Subject: Effusion cell for our MBE chambers, 60 a year

We build molecular beam epitaxy chambers and need an effusion cell: a small furnace that sends gallium, indium or aluminium vapour at a wafer. The cells point upwards, up to 40 degrees from vertical.

Each cell needs at least 180 cc of crucible and must carry 0.9 kg of indium. The melt runs at up to 1,400 °C, and the empty cell is outgassed at 1,600 °C for 30 minutes. With gallium and indium at up to 900 °C the mouth must be hotter than the melt, or droplets form and spit. With aluminium it must be able to run cooler. Cells stand side by side and must not warm each other. Gloved staff must be able to recharge one without dismantling the furnace.

It bolts to a CF200 port (ISO 3669, 24 bolts on 231.8 mm). The opening behind it clears 110 mm, and the mouth must end 260 to 320 mm from the sealing face. Outside we have 150 mm behind the flange, plugs included but not their cables. One technician lifts it, so 16 kg at most.

The chamber reaches 1e-10 mbar after baking at 200 °C with the water drained. Leakage must stay under 1e-9 mbar l/s, with no zinc, plastic or grease in the vacuum.

Our rack has two floating DC supplies of 75 V and 30 A; keep at least 1 megohm to earth. One cable ends in a size 3 two-pole push-pull plug with keys 60 degrees apart. The other is bare, so include a plug that cannot be swapped with it. The controller reads type C; its plug takes round pins 8 mm apart, 1.6 mm plus and 2 mm minus. Water comes through 6 mm tube at 1.5 l/min, up to 30 °C and 4 bar, and must return below 60 °C.

A vacuum-furnace workshop will build the cells. It has no press tools for this quantity, and assembly is by hand in a clean room.

The designer's answer:

**Most of the heat leaves by the mouth**

Outgassing sets the power. A crucible mouth 52.2 mm inside radiates almost as a black body: 5.67e-8 × 1,873⁴ × 0.00214 m² = 1,490 W at 1,600 °C. Shields and supports lose perhaps half as much again, so outgassing takes about 2.2 kW. The same sum gives 1.4 kW at 1,400 °C, and I rate the heaters at 1.8 kW for continuous use.

This argues for a narrow, deep crucible. Inside it is 41.2 mm wide at the floor, 52.2 mm at the top and 120 mm deep, which gives about 205 cc. A mouth 6 mm wider would still pass the 110 mm opening, but would lose about 360 W more. At 40 degrees of tilt roughly 160 cc stays in; 0.9 kg of indium needs about 140 cc when hot.

The crucible is pyrolytic boron nitride (PBN), 0.9 mm thick, deposited on a mandrel. The melts hardly attack it, and the taper and round corners let it come off.

**A mouth that runs hotter or cooler**

One heater cannot give a hot mouth for gallium and a cool one for aluminium. Two zones can, and there are two supplies. The base heater is 76 mm long. The tip heater is 36 mm long and ends 1.5 mm below the crucible's lip.

Both are 0.1 mm tantalum foil, cut into 24 legs. In the base zone 24 × 76 mm of path, 0.47 mm² in section, at 0.74 µΩm gives 2.9 ohm: 1,000 W at 54 V and 19 A. The tip zone, at 1.25 ohm, gives 800 W at 32 V and 25 A. Round wire of the same section as the base foil would have a quarter of its surface and would have to run hotter. Neighbouring legs carry opposed currents, so their fields largely cancel.

Each heater stands on a PBN floor ring and passes through slotted PBN rings, so it can lengthen forwards by about 1%. Four notched tantalum rails hold all seven rings.

**Hanging the crucible**

A crucible standing on its floor would lose melt heat through the contact, and its lip would move away from the furnace top as parts grow. So it hangs by a 72 mm lip on a flat tantalum ring, which also shuts most vapour out of the heater space. When tilted, it leans on the foremost PBN ring and a spun tantalum cup. That ring lies level with the rails' heads, so the side load goes straight into the outer shield.

A threaded retainer could seize at these temperatures. I use a 0.5 mm sheet with four lugs that turn 15 degrees into tracks in the outer shield. The tracks are 1.2 mm wide, with 0.5 mm nibs on alternate edges, so the sheet must warp 0.3 mm to pass. Two foils lie under it. To recharge, turn the retainer off, take out the foils and lift the crucible by its lip; four notches in the top ring admit a blade.

**Keeping the heat from the neighbours**

Four wraps of dimpled tantalum foil lie inside a 0.25 mm tantalum shield, and four foil discs close the rear. Most of what still escapes meets a water jacket of 81 mm bore.

A plain annular jacket would be simpler. At 1.5 l/min the water would creep through an annulus 3 mm deep at about 30 mm/s and take the short way from inlet to outlet. A two-start helical channel, 6 × 3 mm, carries it at 1.4 m/s to the front and back. The sleeve is shrunk on with 0.08 mm of interference, so water cannot cross the lands between the starts, and is then welded. The sleeve's 1.5 mm wall sees 4 bar plus vacuum: 0.5 × 45.7 / 1.5 = 15 MPa. The shrink fit alone stresses it by up to 0.08 / 90 × 193,000 = 170 MPa if the liner doesn't give; the water pressure then only relieves the lands and doesn't add to this. That is about the minimum yield of 316L, so a pressure test has to prove each jacket.

The jacket stands on its two water tubes and two solid stays. A 1 mm shroud covers jacket and wiring, and comes off with six screws.

**Carrying the furnace from a cool flange**

The flange is turned from 316LN, with the CF200 recess and knife edge cut in one chucking. Four 6 mm molybdenum rods rise from feet welded to it and carry a 2 mm tantalum head plate. The head with its charge weighs about 1.7 kg. At 40 degrees each rod takes 2.7 N sideways, about 175 mm from its foot: 22 MPa in bending, and at most 38 MPa at the 5 mm groove for its set screw.

**Getting current and signal through**

Three CF16 ports take bought ceramic feedthroughs, so a cracked one can be changed; brazed straight into the flange, it would scrap 9 kg of steel. The ports sit on a 32 mm radius, which lets the tip leads run straight to their heater. The base leads are bent inwards by 2.5 mm. Leads run in PBN tubes as far as the first floor ring, and molybdenum barrels clamp them to the pins. An alumina spacer steadies the pins while the barrels' screws are tightened.

Outside, bought push-pull sockets sit in turned housings. Their keys stand 30 degrees apart for the base zone and 60 for the tip.

**Making sixty a year**

Steel parts are turned and milled; tubes and stays are sawn from stock. Tantalum sheet is laser-cut, and rolled where needed, so it needs no press tools. Only the cup is spun. PBN parts are deposited and trimmed with loose fits and no threads; the slotted rings need their slots cut by the PBN supplier. Gaskets, feedthroughs, thermocouple, connectors, unions and screws are bought.

**Order of assembly**

1. Weld ports and water tubes into the bare flange and leak-test them.
2. Weld on stays, feet, collar and then the finished jacket; one jig keeps stays, feet and jacket in line.
3. Fit feedthroughs, pin spacer and barrels.
4. Build the head on its plate. Push the rails in from the side, wind the foil, then fit outer shield and top ring.
5. Slide the head's rods into their feet, and clamp rods and leads.
6. Fit the shroud, then unions, sockets and housings.
7. Fit crucible, front foils and retainer.

**Check against the request**

- CF200 port: met, with 24 holes on 231.8 mm.
- 110 mm opening: met, 102 mm over the heads of the shroud's screws.
- Mouth at 260 to 320 mm: met, 284 mm at the crucible's lip and 290 mm at the nose.
- 150 mm outside: met, 132.5 mm from the flange's back to the end of the plug, without its cable, and 146.5 mm with the plug drawn out of its socket.
- 16 kg: met by calculation, about 14 kg.
- 180 cc and 0.9 kg of indium: met, 205 cc, and it does not spill at 40 degrees.
- 1,400 °C and 1,600 °C: to be tested. The 1.4 kW for use lies within the heaters' rating; outgassing exceeds it by 0.4 kW for 30 minutes, which stays open until the temperatures of foil and PBN rings at 2.2 kW are calculated.
- Supplies: met by calculation, 65 V and 26 A at most, in outgassing, against 75 V and 30 A: 65² / 2.9 + 26² × 1.25 = 2,300 W, for the 2,200 W needed.
- Hot mouth for gallium and indium: to be tested. I estimate a lip 20 to 80 K hotter than a melt at 1,000 °C, but only with 90 to 100% of the power in the tip. Below about 87% it is cooler.
- Cool mouth for aluminium: to be tested, with the tip off.
- Neighbours kept cool: to be tested. The nose itself has no water in it.
- Water below 60 °C: met by calculation. Even all 2,200 W of outgassing into 1.5 l/min adds 21 K, so it returns at 51 °C at most.
- 4 bar: to be tested, on each jacket before it is welded to its legs, and again with the welds to its water tubes.
- 1 megohm: to be tested. Where the leads cross the head plate, 0.95 mm of PBN separates them from earth.
- 200 °C bake, 1e-10 mbar and leak rate: to be tested. Only welds, brazed ceramic and copper gaskets seal the vacuum, and no zinc, plastic or grease lies inside it. A tilted helix keeps water in its turns, so blow it out with air before the bake.
- Recharging: met, from the front, with the furnace left whole.
- Plugs that cannot be swapped: met by the keys; one plug is included.
- Type C plug: met, pins 8 mm apart, 1.6 and 2 mm.
- 60 a year without press tools: no part needs a press tool. The rate isn't shown; it takes the hours per cell, set against the workshop's.

Two more points stay open. The thermocouple touches the cup, not the crucible, and by estimate reads 35 to 110 K low. Until the first cell is calibrated with a pyrometer, set points stop at 1,290 °C in use and 1,490 °C for outgassing, so that the crucible stays within 1,400 °C and 1,600 °C even when the reading is 110 K low. If it is only 35 K low, the crucible stops at 1,325 °C and 1,525 °C, short of the request, so the calibration must come before delivery. The rods also lead an estimated 45 to 75 W into the flange, whose temperature I have yet to calculate.

design.py (build123d, millimetres) builds the pieces and their assembly, and ends with product, the parts list, where each made piece names the folder of its shop programs. Its other words: bodies: what moves as one, the first standing still; joins: how the copies of a body hold; joints: a tree, each at 0 in the pose drawn; holds_by: the pair that keeps a setting, or hand, or load; stops: copies that meet at the end of a range; order: each copy with the way it comes from, and how far; show: about six seconds of the product at work; stands: false if it is held, hung or bolted down; mounted: what a wall, door or bench holds; comes_out: pulls right out; part_of: the larger machine; in_place: wound, tied or threaded where it sits; carries: the load of its use; yearly: how many are made in a year; spec: the ratings, loads, sizes and flows of such a product; turn: leaves its place by turning. Part 1 of 2:

FILE: design.py
"""Water-cooled two-zone effusion cell, 200 cc, on a CF200 flange.

In the cell's own frame z runs from the flange's sealing face to the nose, the power ports lie on x
and the water tubes toward +y. Lengths on the air side count from the flange's back.
"""
from math import atan2, cos, degrees, hypot, radians, sin, tan

from build123d import *


# CF200 and CF16 faces (ISO 3669)
FLANGE_D, FLANGE_T, RECESS_D, KNIFE_D = 254, 24.5, 222.2, 216.9
BOLTS, BOLT_CIRCLE, BOLT_HOLE = 24, 231.8, 8.4
MINI_D, MINI_T, MINI_RECESS_D, MINI_KNIFE_D = 34, 7.5, 21.4, 18.3
MINI_BOLTS, MINI_CIRCLE, MINI_SCREW = 6, 27, 4
KNIFE_DEPTH, KNIFE_ANGLE, KNIFE_BACK, FLOOR = 0.65, 20, 0.2, 1.2
KNIFE_LAND = 0.55  # at the wall, as wide as the tool and clear of the gasket
GASKET_D, GASKET_T, MINI_GAP = 21.25, 2, 0.3  # the two knives bite 20% of the copper
LEAK_W, LEAK_DEPTH = 3, 1
MINI_LEAK_W, MINI_LEAK_DEPTH, MINI_LEAK_ANGLE = 1.5, 0.6, 30
EDGE, RIM_GROOVE_W, RIM_GROOVE_DEPTH = 0.5, 1, 0.3
SLIP = 0.1  # play on the diameter of what slips together
LEAD_IN, LEAD_IN_L = 1, 2.5  # depth of the chamfers that guide pieces together, and length of the slim ones
CLEAR = {2.5: 2.9, 3: 3.4, 4: 4.3}  # holes for screws and studs

# Ports and water tubes
PORT_R, PORT_ANGLES, PORT_L, STUB_D = 32, (0, 180, 270), 17, 19
PORT_BORE, PORT_HOLE, WELD_LIP, WELD_RELIEF = 16, 18, 1, 1.5
WATER_R, WATER_ANGLES = 37, (66, 114)
WATER_D, WATER_BORE, WATER_OUT = 6, 4, 28.5

# Shroud
REACH, SHROUD_D = 290, 96
VENT_D, VENT_Z, VENT_ANGLES = 4, 34, (60, 180, 300)
NOSE_D, NOSE_L, NOSE_BAND, NOSE_TIP_D = 97.8, 14.5, 8.5, 88
PLUG_WELD_D, PLUG_WELD_Z, PLUG_WELD_ANGLES = 1.5, 4, (15, 135, 255)
NOSE_SEAT_D, NOSE_LAP, NOSE_BORE, NOSE_MOUTH, NOSE_LIP = 95.6, 7, 84.6, 81, 2
SHROUD_WALL, SHROUD_SEAT_D, SHROUD_SEAT_L = 1, 94.4, 17
COLLAR_BORE, COLLAR_L, COLLAR_SEAT, COLLAR_THREAD, COLLAR_SCREW_Z = 88.4, 16, 1, 3, 11
COLLAR_ANGLES = range(0, 360, 60)
COLLAR_D = SHROUD_SEAT_D - 2 * SLIP
SHROUD_L = FLOOR + REACH - NOSE_L + NOSE_LAP

# Water jacket: out along one start of the helix and back along the other
JACKET_L, SLEEVE_D, SLEEVE_WALL, SLEEVE_STOP = 180, 93, 1.5, 2.5
LINER_BORE, LINER_SPIGOT, ROOT_D = 81, 5, 84
MANIFOLD_BORE, MANIFOLD_L, NOTCH_D, TUBE_SOCKET = 61, 22, 16, 4
LEG_ENTRY = 3.5  # short of the sockets' floors, so that the welding jig aims the jacket, not the legs' lengths
CHANNEL_W, CHANNEL_LEAD, CHANNEL_Z, CROSSOVER_Z, CROSSOVER_W = 6, 20, 9, 171, 7
CHANNEL_OVERRUN, SECOND_START = 9, 165  # degrees
SHRINK = 0.08  # the sleeve grips the lands, so that no water crosses from one start to the other
STAY_D, STAY_ANGLES = 6, (210, 330)  # with the water tubes, the jacket's four legs
JACKET_Z = SHROUD_L - FLOOR - JACKET_L - 1
LINER_D, LINER_L = SLEEVE_D - 2 * SLEEVE_WALL + SHRINK, JACKET_L + LINER_SPIGOT
FEED_Z = (CHANNEL_Z + CHANNEL_LEAD * (SECOND_START + WATER_ANGLES[0] - WATER_ANGLES[1]) / 360, CHANNEL_Z)
WATER_L, SLEEVE_L = WATER_OUT + FLANGE_T + JACKET_Z + LEG_ENTRY, JACKET_L - SLEEVE_STOP

# Furnace head on its rods
ROD_R, ROD_ANGLES = 24, (45, 135, 225, 315)
ROD_D, ROD_STUD, STUD_L, ROD_GROOVE_D = 6, 4, 7.5, 5
FOOT_D, FOOT_L, FOOT_SEAT = 15, 28, 2
FOOT_THREAD, FOOT_SCREW_Z, FOOT_VENT, FOOT_VENT_Z = 4, 22, 1.5, 7
SPACER_D, SPACER_LOBE, SPACER_T, SPACER_PLAY = 59, 14.5, 3, 0.3
PLATE_D, PLATE_Z, PLATE_T, WASHER_T, TOP_Z = 76.8, 131.5, 2, 0.8, 283.5
FOIL, SHEET, GROWTH = 0.1, 0.5, 1.2  # growth: room for the hotter layers to lengthen
FOOT_Z = -FLOOR - FOOT_SEAT
ROD_L, STAY_L = PLATE_Z - PLATE_T - FOOT_Z, JACKET_Z + LEG_ENTRY - FOOT_Z

# Crucible, hung by its lip and steadied by the foremost ring and the cup
CRUCIBLE_L, CRUCIBLE_WALL, MOUTH_D, BOTTOM_D, BOTTOM_R, LIP_D, LIP_R = 120, 0.9, 54, 43, 8, 72, 1.5
CUP_FLOOR_D, CUP_BORE, CUP_MOUTH, CUP_RIM, CUP_FLARE, CUP_R, CUP_GAP = 31, 45, 50, 6, 25, 2, 3
STEM_D, STEM_WALL = 14, 0.25  # thin, so that the cup stays nearly as hot as the crucible
PROBE_D, PROBE_GAP, PROBE_HOLE = 1.5, 0.8, 3.2  # the cup carries the thermocouple; the plate's hole clears it and vents the stem
CRUCIBLE_Z = TOP_Z - CRUCIBLE_L
CUP_Z = CRUCIBLE_Z - CUP_GAP
STEM_L = CUP_Z - SHEET - PLATE_Z

# Heaters, hot: base 2.9 ohm, rated 1000 W at 54 V; tip 1.25 ohm, rated 800 W at 32 V. 1400 C takes about 1400 W,
# and outgassing at 1600 C 2200 W, at 65 V and 26 A at most. The tip heater ends just under the lip, which is
# 20 to 80 K hotter than a melt at 1000 C when this zone has 90 to 100% of the power
HEATER_T, LEGS, SLIT, BRIDGE = 0.1, 24, 2.8, 4.5
BASE_HEATER_Z, BASE_HEATER_L, TIP_HEATER_L, LIP_GAP, LEAD_LAP = 156, 76, 36, 1.5, 6
PIN_D, SENSOR_PIN_D, PIN_OFFSET, PIN_GAP = 2.4, 1.6, 4, 0.5
JOGGLE, JOGGLE_ANGLE, JOGGLE_R, JOGGLE_L = 2.5, 22, 4, 7  # the base zone lies inside the tip zone's leads
INSULATOR_D, INSULATOR_BORE, INSULATOR_PLAY = 4.5, 2.6, 0.8
BARREL_D, BARREL_L, BARREL_MOUTH, BARREL_SCREW, BARREL_SCREW_Z = 6.5, 16, 4, 2, 4
BARREL_Z, BARREL_SCREW_L = 36, 2.5
LEAD_R, LEAD_ANGLE = hypot(PORT_R, PIN_OFFSET), degrees(atan2(PIN_OFFSET, PORT_R))
TIP_HEATER_R, TIP_HEATER_Z = LEAD_R - PIN_D / 2, TOP_Z - LIP_GAP - TIP_HEATER_L
BASE_HEATER_R = TIP_HEATER_R - JOGGLE
LEAD_Z, INSULATOR_Z, JOGGLE_Z = BARREL_Z + PIN_GAP, BARREL_Z + BARREL_L / 2, BASE_HEATER_Z + 2
BASE_LEAD_L, TIP_LEAD_L = (z + LEAD_LAP - LEAD_Z for z in (JOGGLE_Z + JOGGLE_L, TIP_HEATER_Z))

# Each heater stands on a floor ring and is guided by slotted rings; four notched rails carry them all
RING_D, RING_T, RING_SLOT, RING_WEB, FLOOR_RING_BORE = 71.6, 1, 1.5, 2, 53
BASE_RINGS, TIP_RINGS, BASE_RING_BORE, TIP_RING_BORE = (175, 199, 223), (256, 279), 52, 55
FLOOR_RINGS = (BASE_HEATER_Z - RING_T, TIP_HEATER_Z - RING_T)
INSULATOR_L = FLOOR_RINGS[0] - INSULATOR_PLAY - INSULATOR_Z
RAIL_R, RAIL_ROOT, RAIL_NOTCH, RAIL_HEAD = 33, 34.3, 1, 2.5  # the head backs the foremost ring, on which the crucible leans

# Shields. Their foil is dimpled, so that the layers touch only at points; it is drawn smooth
WRAPS, WRAP_ARC, DIMPLE, PACK_BORE, FRONT_SHIELDS, FRONT_BORE = 4, 30, 0.5, 72, 2, 56
DISCS, DISC_HOLE = [PLATE_Z + 7 + 1.5 * k for k in range(4)], 5
SHIELD_BORE, SHIELD_T = 77, 0.25

# Furnace top: a seat whose lugs centre it in the jacket, and a retainer that locks by a turn
TOP_BORE, TOP_T, LUG_R, TOP_LUG_W, PRY_R, PRY_W, PRY_ANGLES = 66, 1, 39.9, 6, 34.5, 8, (0, 90, 180, 270)
RETAINER_BORE, RETAINER_LUG_W, RETAINER_TURN, TONGS_HOLE, TONGS_R = 58, 4, 15, 2, 34
LUG_PLAY, TRACK_W, NIB, NIB_L, FINGER = 0.2, 1.2, 0.5, 3, 2.5
RETAINER_Z = TOP_Z + CRUCIBLE_WALL + (FRONT_SHIELDS + 1) * DIMPLE - FOIL
SHIELD_Z, CROWN_Z, RAIL_END = PLATE_Z - PLATE_T, RETAINER_Z + TRACK_W + FINGER, TOP_Z - TOP_T - GROWTH
SHIELD_L, PACK_L = CROWN_Z - SHIELD_Z, RAIL_END - RAIL_HEAD - EDGE - PLATE_Z
PACK_RADII = [PACK_BORE / 2 + DIMPLE * a / 360 for a in range(0, 360 * WRAPS, WRAP_ARC)]

# Air side
HOUSING_Z, HOUSING_L, HOUSING_D, NECK_D, NECK_CHAMFER = 17.5, 63, 38, 29.5, 2
SHOULDER_FROM, SHOULDER_TO, HOUSING_THREAD = 24.5, 30, 2.5
HOUSING_BORE, NECK_BORE, HOUSING_END = 35, 25, 2.5
CARRIER_BORE, CARRIER_T = 19.5, 6  # the ring under the CF16 screws that carries a housing
PANEL_HOLE, PANEL_FLATS = 18.2, 16.6  # cut-out for a size 3 socket, M18 x 1
PUSH_ON_D, PUSH_ON_L, PUSH_ON_Z, PUSH_ON_GRIP = 3.6, 18, 52, 0.15
BLOCK_D, BLOCK_L = 16, 23  # with room to grow in bakeout, clear of the feedthrough's ceramic
BOSS_D, BOSS_L = 19, 20  # the feedthroughs' necks
GUARD_D, GUARD_L, GUARD_TIP_D, GUARD_TIP_L = 25, 50.5, 21, 3.5
GUARD_SLOT, GUARD_SLOT_Z, GUARD_THREAD, GUARD_SCREW_Z, SENSOR_PIN_END = 13, 26, 3, 4.5, 62
MINUS_PIN_D = 2  # thicker, so that the thermocouple's plug fits one way round
SOCKET_D, SOCKET_PROUD, LOCK_WASHER_T = 18, 8, 1
SOCKET_BORE, SOCKET_DEPTH, SOCKET_BACK, CONTACT_D, CONTACT_L, CONTACT_R = 14, 14, 16, 3, 7, 2.8
BASE_KEYS, TIP_KEYS, KEY_W, KEY_TOP = (-15, 15), (-30, 30), 1.5, 7.6  # each plug fits its own zone only
PLUG_D, PLUG_L = 18, 44
GRIP_Z, GRIP_PITCH, GRIP_ROWS, GRIP_COLUMNS = 6, 3, 6, 16
UNION_Z, UNION_THREAD = 13.5, 11.11  # 7/16-20 for 6 mm tube
FEEDTHROUGH_Z = PORT_L + MINI_GAP
HEADS_Z, PANEL_Z = FEEDTHROUGH_Z + MINI_T + MINI_SCREW, HOUSING_Z + HOUSING_L
CARRIER_Z, SKIRT_L = FEEDTHROUGH_Z + MINI_T, HEADS_Z + CARRIER_T - HOUSING_Z
HOUSING_SCREW_Z = CARRIER_Z + CARRIER_T / 2 - HOUSING_Z

TILT, ROLL = degrees(atan2((FLANGE_D - NOSE_D) / 2, REACH - NOSE_L + NOSE_BAND + EDGE)), -52.5
AXIS_HEIGHT = FLANGE_D / 2 * cos(radians(TILT)) - EDGE * sin(radians(TILT))
CELL = Pos(0, 0, AXIS_HEIGHT) * Rot(Y=-90 - TILT) * Rot(Z=ROLL)
UP, DOWN = (Align.CENTER, Align.CENTER, Align.MIN), (Align.CENTER, Align.CENTER, Align.MAX)


def polar(r, angles):
    return [(r * cos(radians(a)), r * sin(radians(a))) for a in angles]


def radial(r, z, angle=0):
    """A place whose z points away from the axis."""
    return Rot(Z=angle) * Pos(r, 0, z) * Rot(Y=90)


PORTS, WATER, RODS = polar(PORT_R, PORT_ANGLES), polar(WATER_R, WATER_ANGLES), polar(ROD_R, ROD_ANGLES)
STAYS = polar(WATER_R, STAY_ANGLES)
LEADS = [(x, y) for x in (PORT_R, -PORT_R) for y in (PIN_OFFSET, -PIN_OFFSET)]
BOLT_PLACES = polar(BOLT_CIRCLE / 2, [(k + 0.5) * 360 / BOLTS for k in range(BOLTS)])
MINI_PLACES = polar(MINI_CIRCLE / 2, range(0, 360, 360 // MINI_BOLTS))
SENSOR_LEADS = [(x, -PORT_R) for x in (PIN_OFFSET, -PIN_OFFSET)]
SPACER_HOLES = [(d + SPACER_PLAY, places) for d, places in ((ROD_D, RODS), (PIN_D, LEADS), (SENSOR_PIN_D, SENSOR_LEADS))]
TONGS_PLACES = polar(TONGS_R, (0, 180))

# Lugs and notches on a rim: the radius that they reach, their width, their angles and their shift sideways
RAIL_NOTCHES = (RAIL_ROOT - SLIP, RAIL_NOTCH, ROD_ANGLES, 0)
PLATE_NOTCHES = (RAIL_R, PLATE_T, ROD_ANGLES, (PLATE_T - SHEET) / 2)  # a rail lies on one flank; the rest vents
TOP_LUGS, PRY_NOTCHES = (LUG_R, TOP_LUG_W, ROD_ANGLES, 0), (PRY_R, PRY_W, PRY_ANGLES, 0)
RETAINER_LUGS = (LUG_R, RETAINER_LUG_W, ROD_ANGLES, 0)


# Features
def boss(d, z0, z1, at=((0, 0),), mode=Mode.ADD):
    with Locations(*[(x, y, z0) for x, y in at]):
        Cylinder(d / 2, z1 - z0, align=UP, mode=mode)


def bore(d, z0, z1, at=((0, 0),)):
    boss(d, z0, z1, at, Mode.SUBTRACT)


def cross_hole(d, z, r0, r1, angles=(0,)):
    with Locations(*[radial(r0, z, a) for a in angles]):
        Cylinder(d / 2, r1 - r0, align=UP, mode=Mode.SUBTRACT)


def turned(points, mode=Mode.ADD):
    """Revolves an outline of (diameter, z) points."""
    with BuildSketch(Plane.XZ) as section:
        Polygon(*[(d / 2, z) for d, z in points], align=None)
    revolve(section.sketch, Axis.Z, mode=mode)


def hexagon(flats, z0, z1, mode=Mode.ADD):
    with BuildSketch(Plane.XY.offset(z0)) as section:
        RegularPolygon(flats / 2, 6, major_radius=False)
    extrude(section.sketch, z1 - z0, mode=mode)


def groove(root_d, d, z, width):
    turned([(root_d, z - width / 2), (d, z - width / 2), (d, z + width / 2), (root_d, z + width / 2)], Mode.SUBTRACT)


def tabs(r0, r1, width, z0, z1, angles, shift=0, mode=Mode.ADD):
    with Locations(*[Rot(Z=a) * Pos((r0 + r1) / 2, shift, z0) for a in angles]):
        Box(r1 - r0, width, z1 - z0, align=UP, mode=mode)


def rim(d, thickness, *features):
    """A disc with lugs and notches."""
    boss(d, 0, thickness)
    for r, width, angles, shift in features:
        if r > d / 2:
            tabs(0, r, width, 0, thickness, angles, shift)
        else:
            tabs(r, d, width, 0, thickness, angles, shift, Mode.SUBTRACT)


def countersink(d, z):
    turned([(0, z), (d, z), (0, z - d / 2)], Mode.SUBTRACT)


def knife_edge(recess_d, knife_d, face=0):
    """A CF recess, from the face down its wall and over the knife to the floor."""
    foot_d = recess_d - 2 * KNIFE_LAND
    foot = face - KNIFE_DEPTH - (foot_d - knife_d) / 2 * tan(radians(KNIFE_ANGLE))
    return [(recess_d, face), (recess_d, foot), (foot_d, foot), (knife_d, face - KNIFE_DEPTH),
            (knife_d - 2 * KNIFE_BACK, face - FLOOR)]


def sealing_recess(recess_d, knife_d, face=0):
    turned([(0, face), *knife_edge(recess_d, knife_d, face), (0, face - FLOOR)], Mode.SUBTRACT)


def weld_lips(d, z, places):
    # grooves from z upward that leave, round each hole, a lip as thin as its tube
    with BuildSketch(Plane.XY.offset(z)) as section, Locations(*places):
        Circle(d / 2 + WELD_LIP + WELD_RELIEF)
        Circle(d / 2 + WELD_LIP, mode=Mode.SUBTRACT)
    extrude(section.sketch, WELD_RELIEF, mode=Mode.SUBTRACT)


def slot_angle(r):
    """The arc of a ring's slot, which takes one hairpin of the heater."""
    return 720 / LEGS - degrees((RING_WEB + RING_SLOT) / r)


def make_tube(d, inside, length):
    with BuildPart() as tube:
        boss(d, 0, length)
        bore(inside, 0, length)
    return tube.part


# Flange weldment
def make_flange():
    with BuildPart() as flange:
        boss(FLANGE_D, -FLANGE_T, 0)
        chamfer(flange.edges().sort_by(Axis.Z)[-1], EDGE)
        bore(BOLT_HOLE, -FLANGE_T, 0, BOLT_PLACES)
        chamfer(flange.edges().group_by(Axis.Z)[0], EDGE)
        groove(FLANGE_D - 2 * RIM_GROOVE_DEPTH, FLANGE_D, -FLANGE_T / 2, RIM_GROOVE_W)
        sealing_recess(RECESS_D, KNIFE_D)
        with PolarLocations((RECESS_D + FLANGE_D) / 4, 2):
            Box((FLANGE_D - RECESS_D) / 2 + 1, LEAK_W, LEAK_DEPTH, align=DOWN, mode=Mode.SUBTRACT)
        for d, places in ((PORT_HOLE, PORTS), (WATER_D + SLIP, WATER)):
            bore(d, -FLANGE_T, 0, places)
            weld_lips(d, -FLOOR - WELD_RELIEF, places)
        groove(COLLAR_BORE - SLIP, COLLAR_D + SLIP, -FLOOR, 2 * COLLAR_SEAT)
        bore(FOOT_D + SLIP, FOOT_Z, 0, RODS)
        bore(STAY_D + SLIP, FOOT_Z, 0, STAYS)
    return flange.part


def make_port():
    with BuildPart() as port:
        boss(PORT_HOLE - SLIP, FLOOR - FLANGE_T, 0)
        boss(STUB_D, 0, PORT_L)
        boss(MINI_D, PORT_L - MINI_T, PORT_L)
        groove(MINI_D - RIM_GROOVE_DEPTH, MINI_D, PORT_L - MINI_T / 2, RIM_GROOVE_W / 2)
        bore(PORT_BORE, -FLANGE_T, PORT_L)
        sealing_recess(MINI_RECESS_D, MINI_KNIFE_D, PORT_L)
        bore(MINI_SCREW, PORT_L - MINI_T, PORT_L, MINI_PLACES)
        with Locations((0, 0, PORT_L)), PolarLocations((MINI_RECESS_D + MINI_D) / 4, 2, MINI_LEAK_ANGLE):
            Box((MINI_D - MINI_RECESS_D) / 2 + 1, MINI_LEAK_W, MINI_LEAK_DEPTH, align=DOWN, mode=Mode.SUBTRACT)
    return port.part


def make_rod_foot():
    with BuildPart() as foot:
        add(make_tube(FOOT_D, ROD_D + SLIP, FOOT_L))
        countersink(ROD_D + 2 * LEAD_IN, FOOT_L)
        cross_hole(FOOT_THREAD, FOOT_SCREW_Z, 0, FOOT_D)
        cross_hole(FOOT_VENT, FOOT_VENT_Z, 0, FOOT_D)
    return foot.part


COLLAR_OUTSIDE = [(COLLAR_D - 2 * LEAD_IN, COLLAR_L), (COLLAR_D, COLLAR_L - LEAD_IN_L), (COLLAR_D, -COLLAR_SEAT)]


def make_collar():
    with BuildPart() as collar:
        turned([*COLLAR_OUTSIDE, (COLLAR_BORE, -COLLAR_SEAT), (COLLAR_BORE, COLLAR_L)])
        cross_hole(COLLAR_THREAD, COLLAR_SCREW_Z, 0, COLLAR_D, COLLAR_ANGLES)
    return collar.part


# Water jacket and shroud
def make_water_tube():
    return make_tube(WATER_D, WATER_BORE, WATER_L)


def make_jacket_stay():
    with BuildPart() as stay:
        boss(STAY_D, 0, STAY_L)
    return stay.part


def channel_starts():
    """Angle and height at which each start of the helix begins, just behind its feed hole."""
    return [(a - CHANNEL_OVERRUN, z - CHANNEL_LEAD * CHANNEL_OVERRUN / 360) for a, z in zip(WATER_ANGLES, FEED_Z)]


def channel(rise):
    with BuildPart() as cutter:
        with BuildLine():
            Helix(CHANNEL_LEAD, rise, LINER_D / 2)
        with BuildSketch(Plane.XZ), Locations((LINER_D / 2, 0)):
            Rectangle(LINER_D - ROOT_D, CHANNEL_W)
        sweep(is_frenet=True)
    return cutter.part


LINER_OUTSIDE = [(LINER_D - 2 * EDGE, JACKET_L), (LINER_D, JACKET_L - LEAD_IN_L), (LINER_D, SLEEVE_STOP), (SLEEVE_D, SLEEVE_STOP)]
SLEEVE_INSIDE = [(LINER_D - SHRINK + 2 * EDGE, 0), (LINER_D - SHRINK, LEAD_IN_L), (LINER_D - SHRINK, SLEEVE_L)]


def make_jacket_liner():
    with BuildPart() as liner:
        turned([(0, JACKET_L), *LINER_OUTSIDE, (SLEEVE_D, 0), (0, 0)])
        for angle, z in channel_starts():
            while z < CROSSOVER_Z:
                add(Pos(Z=z) * Rot(Z=angle) * channel(min(CHANNEL_LEAD, CROSSOVER_Z - z)), mode=Mode.SUBTRACT)
                z += CHANNEL_LEAD
        groove(ROOT_D - 2 * SLIP, SLEEVE_D, CROSSOVER_Z, CROSSOVER_W)
        boss(ROOT_D, JACKET_L, LINER_L)
        bore(LINER_BORE, MANIFOLD_L, LINER_L)
        bore(MANIFOLD_BORE, 0, MANIFOLD_L)
        bore(NOTCH_D, 0, MANIFOLD_L, PORTS)
        bore(WATER_D + SLIP, 0, TUBE_SOCKET, WATER)
        weld_lips(WATER_D + SLIP, 0, WATER)
        bore(STAY_D + SLIP, 0, TUBE_SOCKET, STAYS)
        for place, angle, z in zip(WATER, WATER_ANGLES, FEED_Z):
            bore(WATER_BORE, 0, z + WATER_BORE / 2 + EDGE, [place])
            cross_hole(WATER_BORE, z, WATER_R, LINER_D / 2, [angle])
    return liner.part


def make_jacket_sleeve():
    with BuildPart() as sleeve:
        turned([*SLEEVE_INSIDE, (SLEEVE_D, SLEEVE_L), (SLEEVE_D, 0)])
    return sleeve.part


def make_shroud_tube():
    with BuildPart() as shroud:
        add(make_tube(SHROUD_D, SHROUD_D - 2 * SHROUD_WALL, SHROUD_L))
        bore(SHROUD_SEAT_D, 0, SHROUD_SEAT_L)
        groove(NOSE_SEAT_D, NOSE_D, SHROUD_L, 2 * (NOSE_LAP + EDGE))
        cross_hole(VENT_D, FLOOR + VENT_Z, 0, SHROUD_D, VENT_ANGLES)
        cross_hole(CLEAR[COLLAR_THREAD], COLLAR_SCREW_Z, 0, SHROUD_D, COLLAR_ANGLES)
    return shroud.part


NOSE_OUTSIDE = [(NOSE_D, 0), (NOSE_D, NOSE_BAND), (NOSE_D - 3, NOSE_BAND + EDGE), (NOSE_TIP_D, NOSE_L)]
NOSE_INSIDE = [(NOSE_SEAT_D + SLIP, 0), (NOSE_SEAT_D + SLIP, NOSE_LAP), (NOSE_BORE + 2 * LEAD_IN, NOSE_LAP),
               (NOSE_BORE, NOSE_LAP + LEAD_IN), (NOSE_BORE, NOSE_L - NOSE_LIP), (NOSE_MOUTH, NOSE_L - NOSE_LIP), (NOSE_MOUTH, NOSE_L)]


def make_end_ring():
    with BuildPart() as ring:
        turned(NOSE_OUTSIDE + NOSE_INSIDE[::-1])
        cross_hole(PLUG_WELD_D, PLUG_WELD_Z, 0, NOSE_D, PLUG_WELD_ANGLES)
    return ring.part


# Furnace head
def make_support_rod():
    with BuildPart() as rod:
        boss(ROD_D, -ROD_L, 0)
        boss(ROD_STUD, 0, STUD_L)
        ends = rod.edges().filter_by(GeomType.CIRCLE).sort_by(Axis.Z)
        chamfer([ends[0], ends[-1]], EDGE)
        groove(ROD_GROOVE_D, FOOT_D, FOOT_SCREW_Z - ROD_L, FOOT_THREAD)  # the set screw holds here even when slack
    return rod.part


def make_pin_spacer(holes=SPACER_HOLES):
    """Keeps the barrels apart, takes the key's force off the feedthroughs and shades the flange."""
    with BuildPart() as spacer:
        with BuildSketch() as outline:
            Circle(SPACER_D / 2)
            with Locations(*PORTS):
                Circle(SPACER_LOBE / 2)
            fillet([v for v in outline.vertices() if hypot(v.X, v.Y) < PORT_R], SPACER_T)
        extrude(amount=SPACER_T)
        for d, places in holes:
            bore(d, 0, SPACER_T, places)
    return spacer.part


def make_head_plate():
    with BuildPart() as plate:
        rim(PLATE_D, PLATE_T, PLATE_NOTCHES)
        bore(PROBE_HOLE, 0, PLATE_T)
        bore(CLEAR[ROD_STUD], 0, PLATE_T, RODS)
        bore(INSULATOR_D + 2 * SLIP, 0, PLATE_T, LEADS)
    return plate.part


def make_bottom_shield():
    with BuildPart() as disc:
        rim(RING_D, FOIL, RAIL_NOTCHES)
        bore(STEM_D + 1, 0, FOIL)
        bore(DISC_HOLE, 0, FOIL, LEADS)
    return disc.part


def make_cup_stem():
    return make_tube(STEM_D, STEM_D - 2 * STEM_WALL, STEM_L)


def cup_inside():
    cone = (CUP_BORE - CUP_FLOOR_D) / 2
    flare = (CUP_MOUTH - CUP_BORE) / 2 / tan(radians(CUP_FLARE))
    with BuildLine(mode=Mode.PRIVATE) as inside:
        FilletPolyline((0, 0), (CUP_FLOOR_D / 2, 0), (CUP_BORE / 2, cone), (CUP_BORE / 2, cone + CUP_RIM),
                       (CUP_MOUTH / 2, cone + CUP_RIM + flare), radius=CUP_R)
    return inside.wire()


def make_crucible_cup():
    with BuildPart() as cup:
        with BuildSketch(Plane.XZ):
            make_face(cup_inside().offset_2d(SHEET, side=Side.RIGHT).edges())
        revolve(axis=Axis.Z)
        bore(PROBE_D + SLIP, -SHEET, 0)
    return cup.part


def rail_outline():
    """(r, z) points: a notch for each shield and ring, and a head that bears on the outer shield."""
    notches = [(z, SHEET) for z in DISCS] + [(z, RING_T + 3 * SLIP) for z in sorted(FLOOR_RINGS + BASE_RINGS + TIP_RINGS)]
    teeth = [p for z, w in notches for p in ((RAIL_R, z), (RAIL_ROOT, z), (RAIL_ROOT, z + w), (RAIL_R, z + w))]
    return [(RAIL_R, SHIELD_Z), *teeth, (RAIL_R, RAIL_END), (PLATE_D / 2 - EDGE, RAIL_END), (PLATE_D / 2, RAIL_END - EDGE),
            (PLATE_D / 2, RAIL_END - RAIL_HEAD), (RING_D / 2, RAIL_END - RAIL_HEAD), (RING_D / 2, SHIELD_Z)]


def make_ring_rail():
    with BuildPart() as rail:
        with BuildSketch():
            Polygon(*rail_outline()[::-1], align=None)
        extrude(amount=SHEET)
    return rail.part


def make_inner_shield():
    """One foil, wound round the rails in arcs of growing radius."""
    with BuildPart() as pack:
        with BuildSketch():
            with BuildLine():
                starts, ends = [Vector(PACK_BORE / 2 + t, 0) for t in (0, FOIL)], []
                for end, t in zip(starts, (0, FOIL)):
                    for k, r in enumerate(PACK_RADII):
                        heading = Vector(0, -1).rotate(Axis.Z, -k * WRAP_ARC)
                        end = JernArc(Line(end, end + heading * SLIP) @ 1, heading, r + t, -WRAP_ARC) @ 1
                    ends.append(end)
                Line(*starts)
                Line(*ends)
            make_face()
        extrude(amount=PACK_L, dir=(0, 0, 1))
    return pack.part


def bayonet(k):
    """(arc, z) points of a notch for the top ring's lug, with a track for the retainer's. The nibs stand on the
    tracks' front and rear edges in turn, so that the retainer must warp to pass them."""
    side = TOP_LUG_W / 2 + LUG_PLAY
    home = radians(RETAINER_TURN) * (SHIELD_BORE + SHIELD_T) / 2
    gate, stop = (home + way * (RETAINER_LUG_W / 2 + LUG_PLAY) for way in (-1, 1))
    floor, rear, front = (z - SHIELD_Z for z in (TOP_Z - TOP_T, RETAINER_Z, RETAINER_Z + TRACK_W))
    if k % 2:
        track = [(gate - NIB_L, rear), (gate - NIB_L / 2, rear + NIB), (gate, rear), (stop, rear), (stop, front)]
    else:
        track = [(stop, rear), (stop, front), (gate, front), (gate - NIB_L / 2, front - NIB), (gate - NIB_L, front)]
    return [(-side, SHIELD_L), (-side, floor), (side, floor), (side, rear), *track, (side, front), (side, SHIELD_L)]


def make_outer_shield():
    r = (SHIELD_BORE + SHIELD_T) / 2
    with BuildPart() as shield:
        add(make_tube(SHIELD_BORE + 2 * SHIELD_T, SHIELD_BORE, SHIELD_L))
        for k, angle in enumerate(ROD_ANGLES):
            with BuildSketch(Plane.YZ.rotated((0, 0, angle)).offset(r)):
                Polygon(*[(r * sin(arc / r), z) for arc, z in bayonet(k)], align=None)
        extrude(amount=5, both=True, mode=Mode.SUBTRACT)
    return shield.part


def make_heater(r, length):
    """A foil meander whose two ends lie side by side at the rear, on +x."""
    with BuildPart() as heater:
        add(make_tube(2 * r, 2 * (r - HEATER_T), length))
        for k in range(LEGS):
            middle = length / 2 if k == 0 else 0 if k % 2 else length
            with BuildSketch(Plane(radial(r, middle, k * 360 / LEGS))):
                SlotOverall(2 * (length - BRIDGE), SLIT)
        extrude(amount=1, both=True, mode=Mode.SUBTRACT)
    return heater.part


def make_ring(inside, heater_r=None, leads=()):
    with BuildPart() as ring:
        rim(RING_D, RING_T, RAIL_NOTCHES)
        bore(inside, 0, RING_T)
        if heater_r:
            with BuildSketch():
                for k in range(1, LEGS, 2):
                    with BuildLine(mode=Mode.PRIVATE):
                        arc = CenterArc((0, 0), heater_r, k * 360 / LEGS - slot_angle(heater_r) / 2, slot_angle(heater_r))
                    SlotArc(arc, RING_SLOT)
            extrude(amount=RING_T, both=True, mode=Mode.SUBTRACT)
        if leads:
            bore(INSULATOR_BORE, 0, RING_T, leads)
    return ring.part


FLOOR_RING = (FLOOR_RING_BORE, None, LEADS)
BASE_RING, TIP_RING = (BASE_RING_BORE, BASE_HEATER_R, LEADS[2:]), (TIP_RING_BORE, TIP_HEATER_R, ())


def make_base_lead():
    knee = JOGGLE_Z - LEAD_Z
    with BuildPart() as lead:
        with BuildLine(Plane.XZ):
            FilletPolyline((0, 0), (0, knee), (-JOGGLE, knee + JOGGLE / tan(radians(JOGGLE_ANGLE))),
                           (-JOGGLE, BASE_LEAD_L), radius=JOGGLE_R)
        with BuildSketch():
            Circle(PIN_D / 2)
        sweep()
    return lead.part


def make_tip_lead():
    with BuildPart() as lead:
        boss(PIN_D, 0, TIP_LEAD_L)
    return lead.part


def make_lead_insulator():
    return make_tube(INSULATOR_D, INSULATOR_BORE, INSULATOR_L)


def make_barrel(pin_d):
    with BuildPart() as barrel:
        Cylinder(BARREL_D / 2, BARREL_L)
        Hole((pin_d + SLIP) / 2)
        countersink(BARREL_MOUTH, BARREL_L / 2)
        for z in (-BARREL_SCREW_Z, BARREL_SCREW_Z):
            cross_hole(BARREL_SCREW, z, -BARREL_D, BARREL_D)
    return barrel.part


def make_top_ring():
    """The lip lies on it outside the tip heater; a blade gets under the lip at the notches."""
    with BuildPart() as ring:
        rim(PLATE_D, TOP_T, TOP_LUGS, PRY_NOTCHES)
        bore(TOP_BORE, 0, TOP_T)
    return ring.part


def make_front_shield():
    return make_tube(PLATE_D - EDGE, FRONT_BORE, FOIL)


def make_retainer():
    with BuildPart() as retainer:
        rim(PLATE_D - EDGE, SHEET, RETAINER_LUGS)
        bore(RETAINER_BORE, 0, SHEET)
        bore(TONGS_HOLE, 0, SHEET, TONGS_PLACES)
    return retainer.part


def make_crucible():
    w = CRUCIBLE_WALL
    outside = [(0, 0), (BOTTOM_D / 2, 0), (MOUTH_D / 2, CRUCIBLE_L), (LIP_D / 2, CRUCIBLE_L)]
    inside = [(0, w), (BOTTOM_D / 2 - w, w), (MOUTH_D / 2 - w, CRUCIBLE_L + w), (LIP_D / 2, CRUCIBLE_L + w)]
    with BuildPart() as crucible:
        with BuildSketch(Plane.XZ) as wall:
            Polygon(*outside, *inside[::-1], align=None)
            for corner, r in zip(outside[1:3] + inside[1:3], (BOTTOM_R, LIP_R, BOTTOM_R - w, LIP_R + w)):
                fillet(wall.vertices().sort_by_distance(corner)[0], r)
        revolve(axis=Axis.Z)
    return crucible.part


# Air side; housings and guard seat on the heads of the CF16 screws
HOUSING_OUTSIDE = [(HOUSING_D - 2 * EDGE, 0), (HOUSING_D, EDGE), (HOUSING_D, SHOULDER_FROM), (NECK_D, SHOULDER_TO),
                   (NECK_D, HOUSING_L - NECK_CHAMFER), (NECK_D - 2 * NECK_CHAMFER, HOUSING_L)]
HOUSING_INSIDE = [(HOUSING_BORE, 0), (HOUSING_BORE, SKIRT_L), (NECK_BORE, SKIRT_L), (NECK_BORE, HOUSING_L - HOUSING_END)]
GUARD_OUTSIDE = [(GUARD_D, 0), (GUARD_D, GUARD_L - GUARD_TIP_L), (GUARD_TIP_D, GUARD_L)]


def make_power_housing():
    with BuildPart() as housing:
        turned([*HOUSING_OUTSIDE, (0, HOUSING_L), (0, HOUSING_L - HOUSING_END), *HOUSING_INSIDE[::-1]])
        with BuildSketch(Plane.XY.offset(HOUSING_L)):
            Circle(PANEL_HOLE / 2)
            Rectangle(PANEL_FLATS, NECK_D, mode=Mode.INTERSECT)
        extrude(amount=-HOUSING_END, mode=Mode.SUBTRACT)
        cross_hole(CLEAR[HOUSING_THREAD], HOUSING_SCREW_Z, 0, HOUSING_D, [90])
    return housing.part


def make_housing_ring():
    with BuildPart() as ring:
        add(make_tube(HOUSING_BORE - SLIP, CARRIER_BORE, CARRIER_T))
        bore(CLEAR[MINI_SCREW], 0, CARRIER_T, MINI_PLACES)
        cross_hole(HOUSING_THREAD, CARRIER_T / 2, 0, MINI_D, [90])
    return ring.part


def make_contact_block():
    """Keeps a socket's two contacts apart and in line with the feedthrough's pins."""
    with BuildPart() as block:
        boss(BLOCK_D, 0, BLOCK_L)
        bore(PUSH_ON_D + SLIP, 0, BLOCK_L, POWER_PINS)
    return block.part


def make_pin_guard():
    with BuildPart() as guard:
        turned([(BOSS_D + SLIP, 0), *GUARD_OUTSIDE, (BOSS_D + SLIP, GUARD_L)])
        with BuildSketch(Plane.YZ):
            SlotCenterPoint((0, GUARD_L), (0, GUARD_SLOT_Z), GUARD_SLOT)
        extrude(amount=GUARD_D, both=True, mode=Mode.SUBTRACT)
        cross_hole(GUARD_THREAD, GUARD_SCREW_Z, 0, GUARD_D)
    return guard.part


# Bought parts
POWER_PINS, SENSOR_PINS = polar(PIN_OFFSET, (90, 270)), polar(PIN_OFFSET, (0, 180))
CONTACTS = polar(CONTACT_R, (90, 270))


def make_feedthrough(pin_d, pins, pin_end, minus_d=None):
    with BuildPart() as feedthrough:
        boss(MINI_D, 0, MINI_T)
        boss(BOSS_D, MINI_T, BOSS_L)
        turned([(0, 0), *[(d, -z) for d, z in knife_edge(MINI_RECESS_D, MINI_KNIFE_D)], (0, FLOOR)], Mode.SUBTRACT)
        bore(4.4, 0, MINI_T, MINI_PLACES)
        boss(pin_d + 3, -3, BOSS_L + 3, pins)  # alumina
        boss(pin_d, PIN_GAP - BARREL_Z - FLANGE_T - FEEDTHROUGH_Z, pin_end - FEEDTHROUGH_Z, pins)
        if minus_d:
            boss(minus_d, BOSS_L, pin_end - FEEDTHROUGH_Z, pins[1:])
        chamfer(feedthrough.edges().group_by(Axis.Z)[-1], pin_d / 5)
    return feedthrough.part


def make_gasket():
    """As bitten by both knife edges."""
    with BuildPart() as gasket:
        Cylinder(GASKET_D / 2, GASKET_T)
        Hole(PORT_BORE / 2)
        bite = knife_edge(MINI_RECESS_D, MINI_KNIFE_D, -MINI_GAP / 2)[2:]
        for side in (1, -1):
            turned([(d, side * z) for d, z in bite], Mode.SUBTRACT)
    return gasket.part


def make_thermocouple():
    """A sheath with an end sleeve, and two wires in alumina beads that end in crimped pins at z = 0."""
    tip = CRUCIBLE_Z - PROBE_GAP - LEAD_Z
    with BuildPart() as probe:
        boss(3, 50, 60)
        boss(PROBE_D, 60, tip)
        for side in (1, -1):
            x = side * PIN_OFFSET
            boss(SENSOR_PIN_D, 0, 10, [(x, -PORT_R)])
            with BuildLine():
                FilletPolyline((x, -PORT_R, 10), (x, -PORT_R, 16), (side * 0.8, 0, 45), (side * 0.8, 0, 50), radius=5)
            with BuildSketch(Plane.XY.offset(10)), Locations((x, -PORT_R)):
                Circle(0.65)
            sweep()
    return probe.part


def make_pin_contact():
    """Four sprung leaves, and a crimp barrel."""
    with BuildPart() as contact:
        add(make_tube(PUSH_ON_D, PIN_D - PUSH_ON_GRIP, PUSH_ON_L))
        bore(PIN_D, 3, PUSH_ON_L)
        turned([(0, 0), (PIN_D + EDGE, 0), (PIN_D - PUSH_ON_GRIP, 1), (0, 1)], Mode.SUBTRACT)
        with Locations(Rot(), Rot(Z=90)):
            Box(PUSH_ON_D, 0.4, PUSH_ON_L / 2, align=UP, mode=Mode.SUBTRACT)
    return contact.part


def make_socket(keys):
    with BuildPart() as socket:
        boss(SOCKET_D, -SOCKET_BACK, SOCKET_PROUD)
        boss(22, -HOUSING_END - 2, -HOUSING_END)
        bore(SOCKET_BORE, SOCKET_PROUD - SOCKET_DEPTH, SOCKET_PROUD)
        with Locations((0, 0, -HOUSING_END)), PolarLocations((PANEL_FLATS - SLIP) / 2 + 1, 2):
            Box(2, SOCKET_D, HOUSING_END + SOCKET_PROUD, align=UP, mode=Mode.SUBTRACT)
        floor = SOCKET_PROUD - SOCKET_DEPTH
        tabs(0, KEY_TOP + SLIP, KEY_W + SLIP, floor, SOCKET_PROUD, keys, mode=Mode.SUBTRACT)
        boss(CONTACT_D, floor, floor + CONTACT_L, CONTACTS)
        boss(PIN_D, PUSH_ON_Z + PIN_GAP - PANEL_Z, -SOCKET_BACK, POWER_PINS)
    return socket.part


def make_socket_nut():
    with BuildPart() as nut:
        turned([(SOCKET_D, 0), (24.5, 0), (24.5, 2), (20, 5), (SOCKET_D, 5)])
        with Locations((0, 0, 1)), PolarLocations(13, 2):
            Box(4, 20, 4, align=UP, mode=Mode.SUBTRACT)
    return nut.part


def make_plug():
    grip_end = GRIP_Z + GRIP_ROWS * GRIP_PITCH
    with BuildPart() as plug:
        boss(PLUG_D, GRIP_Z, grip_end)
        with Locations((0, 0, GRIP_Z)), PolarLocations(PLUG_D / 2, GRIP_COLUMNS):
            Box(2, 0.7, grip_end, align=UP, mode=Mode.SUBTRACT)
        for row in range(1, GRIP_ROWS):
            groove(PLUG_D - 1.5, PLUG_D, GRIP_Z + row * GRIP_PITCH, 0.7)
        turned([(0, 0), (17, 0), (17, grip_end), (16, grip_end), (16, 28), (16.5, 28), (16.5, 37),
                (14.5, PLUG_L - EDGE), (13.5, PLUG_L), (11, PLUG_L), (10, PLUG_L - 1), (10, 30), (0, 30)])
        boss(SOCKET_BORE - SLIP, EDGE - SOCKET_DEPTH, 0)
        tabs(0, KEY_TOP, KEY_W, 2 - SOCKET_DEPTH, 0, BASE_KEYS)
        bore(CONTACT_D, -SOCKET_DEPTH, 1 + CONTACT_L - SOCKET_DEPTH, CONTACTS)  # the live contacts lie sunk in the insert
        cross_hole(1.8, GRIP_Z / 2, 8.2, PLUG_D)  # the dot over the keys
        with Locations((0, 0, PLUG_L)), PolarLocations(9, 2, 45):
            Box(4, 12, 5, align=DOWN, mode=Mode.SUBTRACT)
    return plug.part


def make_union():
    with BuildPart() as union:
        hexagon(14, 16, 21)
        turned([(0, 5), (UNION_THREAD, 5), (UNION_THREAD, 14), (9.5, 14), (9.5, 23), (UNION_THREAD, 23.5),
                (UNION_THREAD, 30.5), (9.5, 31.5), (8, 31.5), (WATER_D + SLIP, 29), (WATER_D + SLIP, 22), (0, 22)])
        turned([(0, 5), (8, 5), (WATER_D, 7.5), (0, 7.5)], Mode.SUBTRACT)
        bore(WATER_D + SLIP, 5, WATER_OUT - UNION_Z)
        bore(4.8, 5, 22)
    return union.part


def make_ferrule():
    with BuildPart() as ferrule:
        turned([(WATER_D, 2), (8.8, 2), (8.8, 4), (WATER_D, 7.5)])
    return ferrule.part


def make_union_nut():
    with BuildPart() as nut:
        hexagon(14, 0, 12)
        turned([(0, 0), (12, 0), (13.5, 0.7), (13.5, 2), (16.5, 3), (16.5, 11), (13.5, 12), (0, 12)], Mode.INTERSECT)
        bore(UNION_THREAD, 2, 12)
        bore(WATER_D + 2 * SLIP, 0, 2)
    return nut.part


def make_cap_screw(d, length):
    head, key = {2.5: (4.5, 2), 3: (5.5, 2.5), 4: (7, 3)}[d]
    with BuildPart() as screw:
        boss(head, 0, d)
        boss(d, -length, 0)
        ends = screw.edges().filter_by(GeomType.CIRCLE).sort_by(Axis.Z)
        chamfer([ends[0], ends[-1]], d / 10)
        hexagon(key, d / 2, d, Mode.SUBTRACT)
    return screw.part


def make_set_screw(d, length):
    with BuildPart() as screw:
        boss(d, -length, 0)
        chamfer(screw.edges().sort_by(Axis.Z)[0], d / 8)
        hexagon(d / 2, -0.4 * d, 0, Mode.SUBTRACT)
    return screw.part


def make_nut(d, flats, height):
    with BuildPart() as nut:
        hexagon(flats, 0, height)
        bore(d, 0, height)
    return nut.part


def at(z, place=(0, 0)):
    """A place on the vacuum side."""
    return CELL * Pos(*place, z)


def air(z, place):
    """A place on the air side, its z pointing away from the flange."""
    return at(-FLANGE_T - z, place) * Rot(X=180)

# Places of the barrels, and of the screws that go in from the side
BARRELS = [at(BARREL_Z, p) * Rot(Z=0 if p[0] > 0 else 180) for p in LEADS]
SENSOR_BARRELS = [at(BARREL_Z, p) * Rot(Z=-90) for p in SENSOR_LEADS]
BARREL_SCREWS = [barrel * radial(d / 2 + BARREL_SCREW_L, z) for z in (-BARREL_SCREW_Z, BARREL_SCREW_Z)
                 for d, barrels in ((PIN_D, BARRELS), (SENSOR_PIN_D, SENSOR_BARRELS)) for barrel in barrels]
FEET = [at(FOOT_Z, p) * Rot(Z=a) for p, a in zip(RODS, ROD_ANGLES)]
FOOT_SCREWS = [foot * radial(ROD_GROOVE_D / 2 + 5, FOOT_SCREW_Z) for foot in FEET]
SHROUD_SCREWS = [at(-FLOOR) * radial(SHROUD_D / 2, COLLAR_SCREW_Z, a) for a in COLLAR_ANGLES]
HOUSING_SCREWS = [air(HOUSING_Z, p) * radial(HOUSING_D / 2, HOUSING_SCREW_Z, 90) for p in PORTS[:2]]
GUARD_SCREW = air(HEADS_Z, PORTS[2]) * radial(BOSS_D / 2 + 3, GUARD_SCREW_Z)

if __name__ == "__main__":
    port, foot, rod, water_tube = make_port(), make_rod_foot(), make_support_rod(), make_water_tube()
    disc, rail, insulator = make_bottom_shield(), make_ring_rail(), make_lead_insulator()
    floor_ring, base_ring, tip_ring = make_ring(*FLOOR_RING), make_ring(*BASE_RING), make_ring(*TIP_RING)
    base_lead, tip_lead = make_base_lead(), make_tip_lead()
    barrel, sensor_barrel = make_barrel(PIN_D), make_barrel(SENSOR_PIN_D)
    barrel_screw = make_set_screw(BARREL_SCREW, BARREL_SCREW_L)
    feedthrough = make_feedthrough(PIN_D, POWER_PINS, PUSH_ON_Z - PIN_GAP)
    sensor_feedthrough = make_feedthrough(SENSOR_PIN_D, SENSOR_PINS, SENSOR_PIN_END, MINUS_PIN_D)
    housing, port_screw, washer = make_power_housing(), make_cap_screw(MINI_SCREW, 14), make_tube(9, 4.3, WASHER_T)
    long_screw = make_cap_screw(MINI_SCREW, 20)
    assembly = Compound(children=[
        at(0) * make_flange(),  # Flange-1
        *[air(0, p) * port for p in PORTS],  # Port
        *[place * foot for place in FEET],  # Rod foot
        at(-FLOOR) * make_collar(),  # Collar-1
        *[at(-FLANGE_T - WATER_OUT, p) * water_tube for p in WATER],  # Water tube
        *[at(FOOT_Z, p) * make_jacket_stay() for p in STAYS],  # Jacket stay
        at(JACKET_Z) * make_jacket_liner(),  # Jacket liner-1
        at(JACKET_Z + SLEEVE_STOP) * make_jacket_sleeve(),  # Jacket sleeve-1
        at(-FLOOR) * make_shroud_tube(),  # Shroud tube-1
        at(REACH - NOSE_L) * make_end_ring(),  # End ring-1
        *[place * make_cap_screw(COLLAR_THREAD, 4) for place in SHROUD_SCREWS],  # Shroud screw
        *[at(PLATE_Z - PLATE_T, p) * rod for p in RODS],  # Support rod
        *[place * make_set_screw(FOOT_THREAD, 5) for place in FOOT_SCREWS],  # Foot screw
        at(FOOT_Z + FOOT_L) * make_pin_spacer(),  # Pin spacer-1
        at(SHIELD_Z) * make_head_plate(),  # Head plate-1
        *[at(PLATE_Z, p) * washer for p in RODS],  # Washer
        *[at(PLATE_Z + WASHER_T, p) * make_nut(ROD_STUD, 7, 3.2) for p in RODS],  # Rod nut
        *[at(z) * disc for z in DISCS],  # Bottom shield
        at(PLATE_Z) * make_cup_stem(),  # Cup stem-1
        at(CUP_Z) * make_crucible_cup(),  # Crucible cup-1
        at(LEAD_Z) * make_thermocouple(),  # Thermocouple-1
        *[at(0) * Rot(Z=a) * Pos(Y=SHEET / 2) * Rot(X=90) * rail for a in ROD_ANGLES],  # Ring rail
        *[at(z) * floor_ring for z in FLOOR_RINGS],  # Floor ring
        *[at(z) * base_ring for z in BASE_RINGS],  # Base ring
        *[at(z) * tip_ring for z in TIP_RINGS],  # Tip ring
        at(BASE_HEATER_Z) * make_heater(BASE_HEATER_R, BASE_HEATER_L),  # Base heater-1
        at(TIP_HEATER_Z) * Rot(Z=180) * make_heater(TIP_HEATER_R, TIP_HEATER_L),  # Tip heater-1
        *[at(LEAD_Z, p) * Rot(Z=a) * base_lead for p, a in zip(LEADS, (LEAD_ANGLE, -LEAD_ANGLE))],  # Base lead
        *[at(LEAD_Z, p) * tip_lead for p in LEADS[2:]],  # Tip lead
        *[at(INSULATOR_Z, p) * insulator for p in LEADS],  # Lead insulator
        at(PLATE_Z) * make_inner_shield(),  # Inner shield-1
        at(SHIELD_Z) * make_outer_shield(),  # Outer shield-1
        at(TOP_Z - TOP_T) * make_top_ring(),  # Top ring-1
        at(CRUCIBLE_Z) * make_crucible(),  # Crucible-1
        *[at(RETAINER_Z - k * DIMPLE) * make_front_shield() for k in range(FRONT_SHIELDS, 0, -1)],  # Front shield
        at(RETAINER_Z) * Rot(Z=RETAINER_TURN) * make_retainer(),  # Retainer-1
        *[place * barrel for place in BARRELS],  # Power barrel
        *[place * sensor_barrel for place in SENSOR_BARRELS],  # Sensor barrel
        *[place * barrel_screw for place in BARREL_SCREWS],  # Barrel screw
        *[air(PORT_L + MINI_GAP / 2, p) * make_gasket() for p in PORTS],  # Gasket
        *[air(FEEDTHROUGH_Z, p) * feedthrough for p in PORTS[:2]],  # Power feedthrough
        air(FEEDTHROUGH_Z, PORTS[2]) * sensor_feedthrough,  # Sensor feedthrough-1
        *[air(CARRIER_Z, PORTS[2]) * Pos(*q) * port_screw for q in MINI_PLACES],  # Port screw
        *[air(CARRIER_Z, p) * make_housing_ring() for p in PORTS[:2]],  # Housing ring
        *[air(CARRIER_Z + CARRIER_T, p) * Pos(*q) * long_screw for p in PORTS[:2] for q in MINI_PLACES],  # Long port screw
        *[air(PUSH_ON_Z - PUSH_ON_L / 2, p) * make_pin_contact() for p in LEADS],  # Pin contact
        *[air(PANEL_Z - SOCKET_BACK - BLOCK_L, p) * make_contact_block() for p in PORTS[:2]],  # Contact block
        *[air(HOUSING_Z, p) * housing for p in PORTS[:2]],  # Power housing
        *[place * make_cap_screw(HOUSING_THREAD, 6) for place in HOUSING_SCREWS],  # Housing screw
        air(PANEL_Z, PORTS[0]) * make_socket(BASE_KEYS),  # Socket-1
        air(PANEL_Z, PORTS[1]) * make_socket(TIP_KEYS),  # Tip socket-1
        *[air(PANEL_Z, p) * make_tube(25, SOCKET_D + SLIP, LOCK_WASHER_T) for p in PORTS[:2]],  # Socket washer
        *[air(PANEL_Z + LOCK_WASHER_T, p) * make_socket_nut() for p in PORTS[:2]],  # Socket nut
        air(PANEL_Z + SOCKET_PROUD, PORTS[0]) * make_plug(),  # Plug-1
        air(HEADS_Z, PORTS[2]) * make_pin_guard(),  # Pin guard-1
        GUARD_SCREW * make_set_screw(GUARD_THREAD, 3),  # Guard screw-1
        *[air(UNION_Z, p) * make_union_nut() for p in WATER],  # Union nut
        *[air(UNION_Z, p) * make_ferrule() for p in WATER],  # Ferrule
        *[air(UNION_Z, p) * make_union() for p in WATER],  # Union
    ])


def way(place):
    return list(place.z_axis.direction)


def copies(name, last, first=1):
    return [f"{name}-{k}" for k in range(first, last + 1)]


def put(names, side, travel):
    return {"put": [names] if isinstance(names, str) else names, "from": side, "travel": travel}


def from_side(name, places, first=1):
    return [put(f"{name}-{k}", way(place), 12) for k, place in enumerate(places, first)]


def made(material, finish, *names, **more):
    return {n: {"folder": n.lower().replace(" ", "_"), "material": material, "finish": finish, **more} for n in names}


def bought(name, material="stainless steel 316", finish="stainless steel", **more):
    return {"bought": name, "material": material, "finish": finish, **more}


def thread(male, d, pitch, z0, z1):
    return {"male": male, "d": d, "pitch": pitch, "from": [0, 0, z0], "to": [0, 0, z1]}


FRONT, BACK = way(at(0)), way(air(0, (0, 0)))
CONNECTOR = "push-pull connector, size 3, 2 poles 35 A, PEEK insert, pins in the socket, keying "
SOCKETS, SOCKET_THREAD = ("Socket-1", "Tip socket-1"), [thread(True, SOCKET_D, 1, -HOUSING_END, SOCKET_PROUD)]

product = {
    "name": "MBE effusion cell",
    "yearly": 60,
    "part_of": "molecular beam epitaxy chamber",
    "stands": False,
    "mounted": ["Flange-1"],
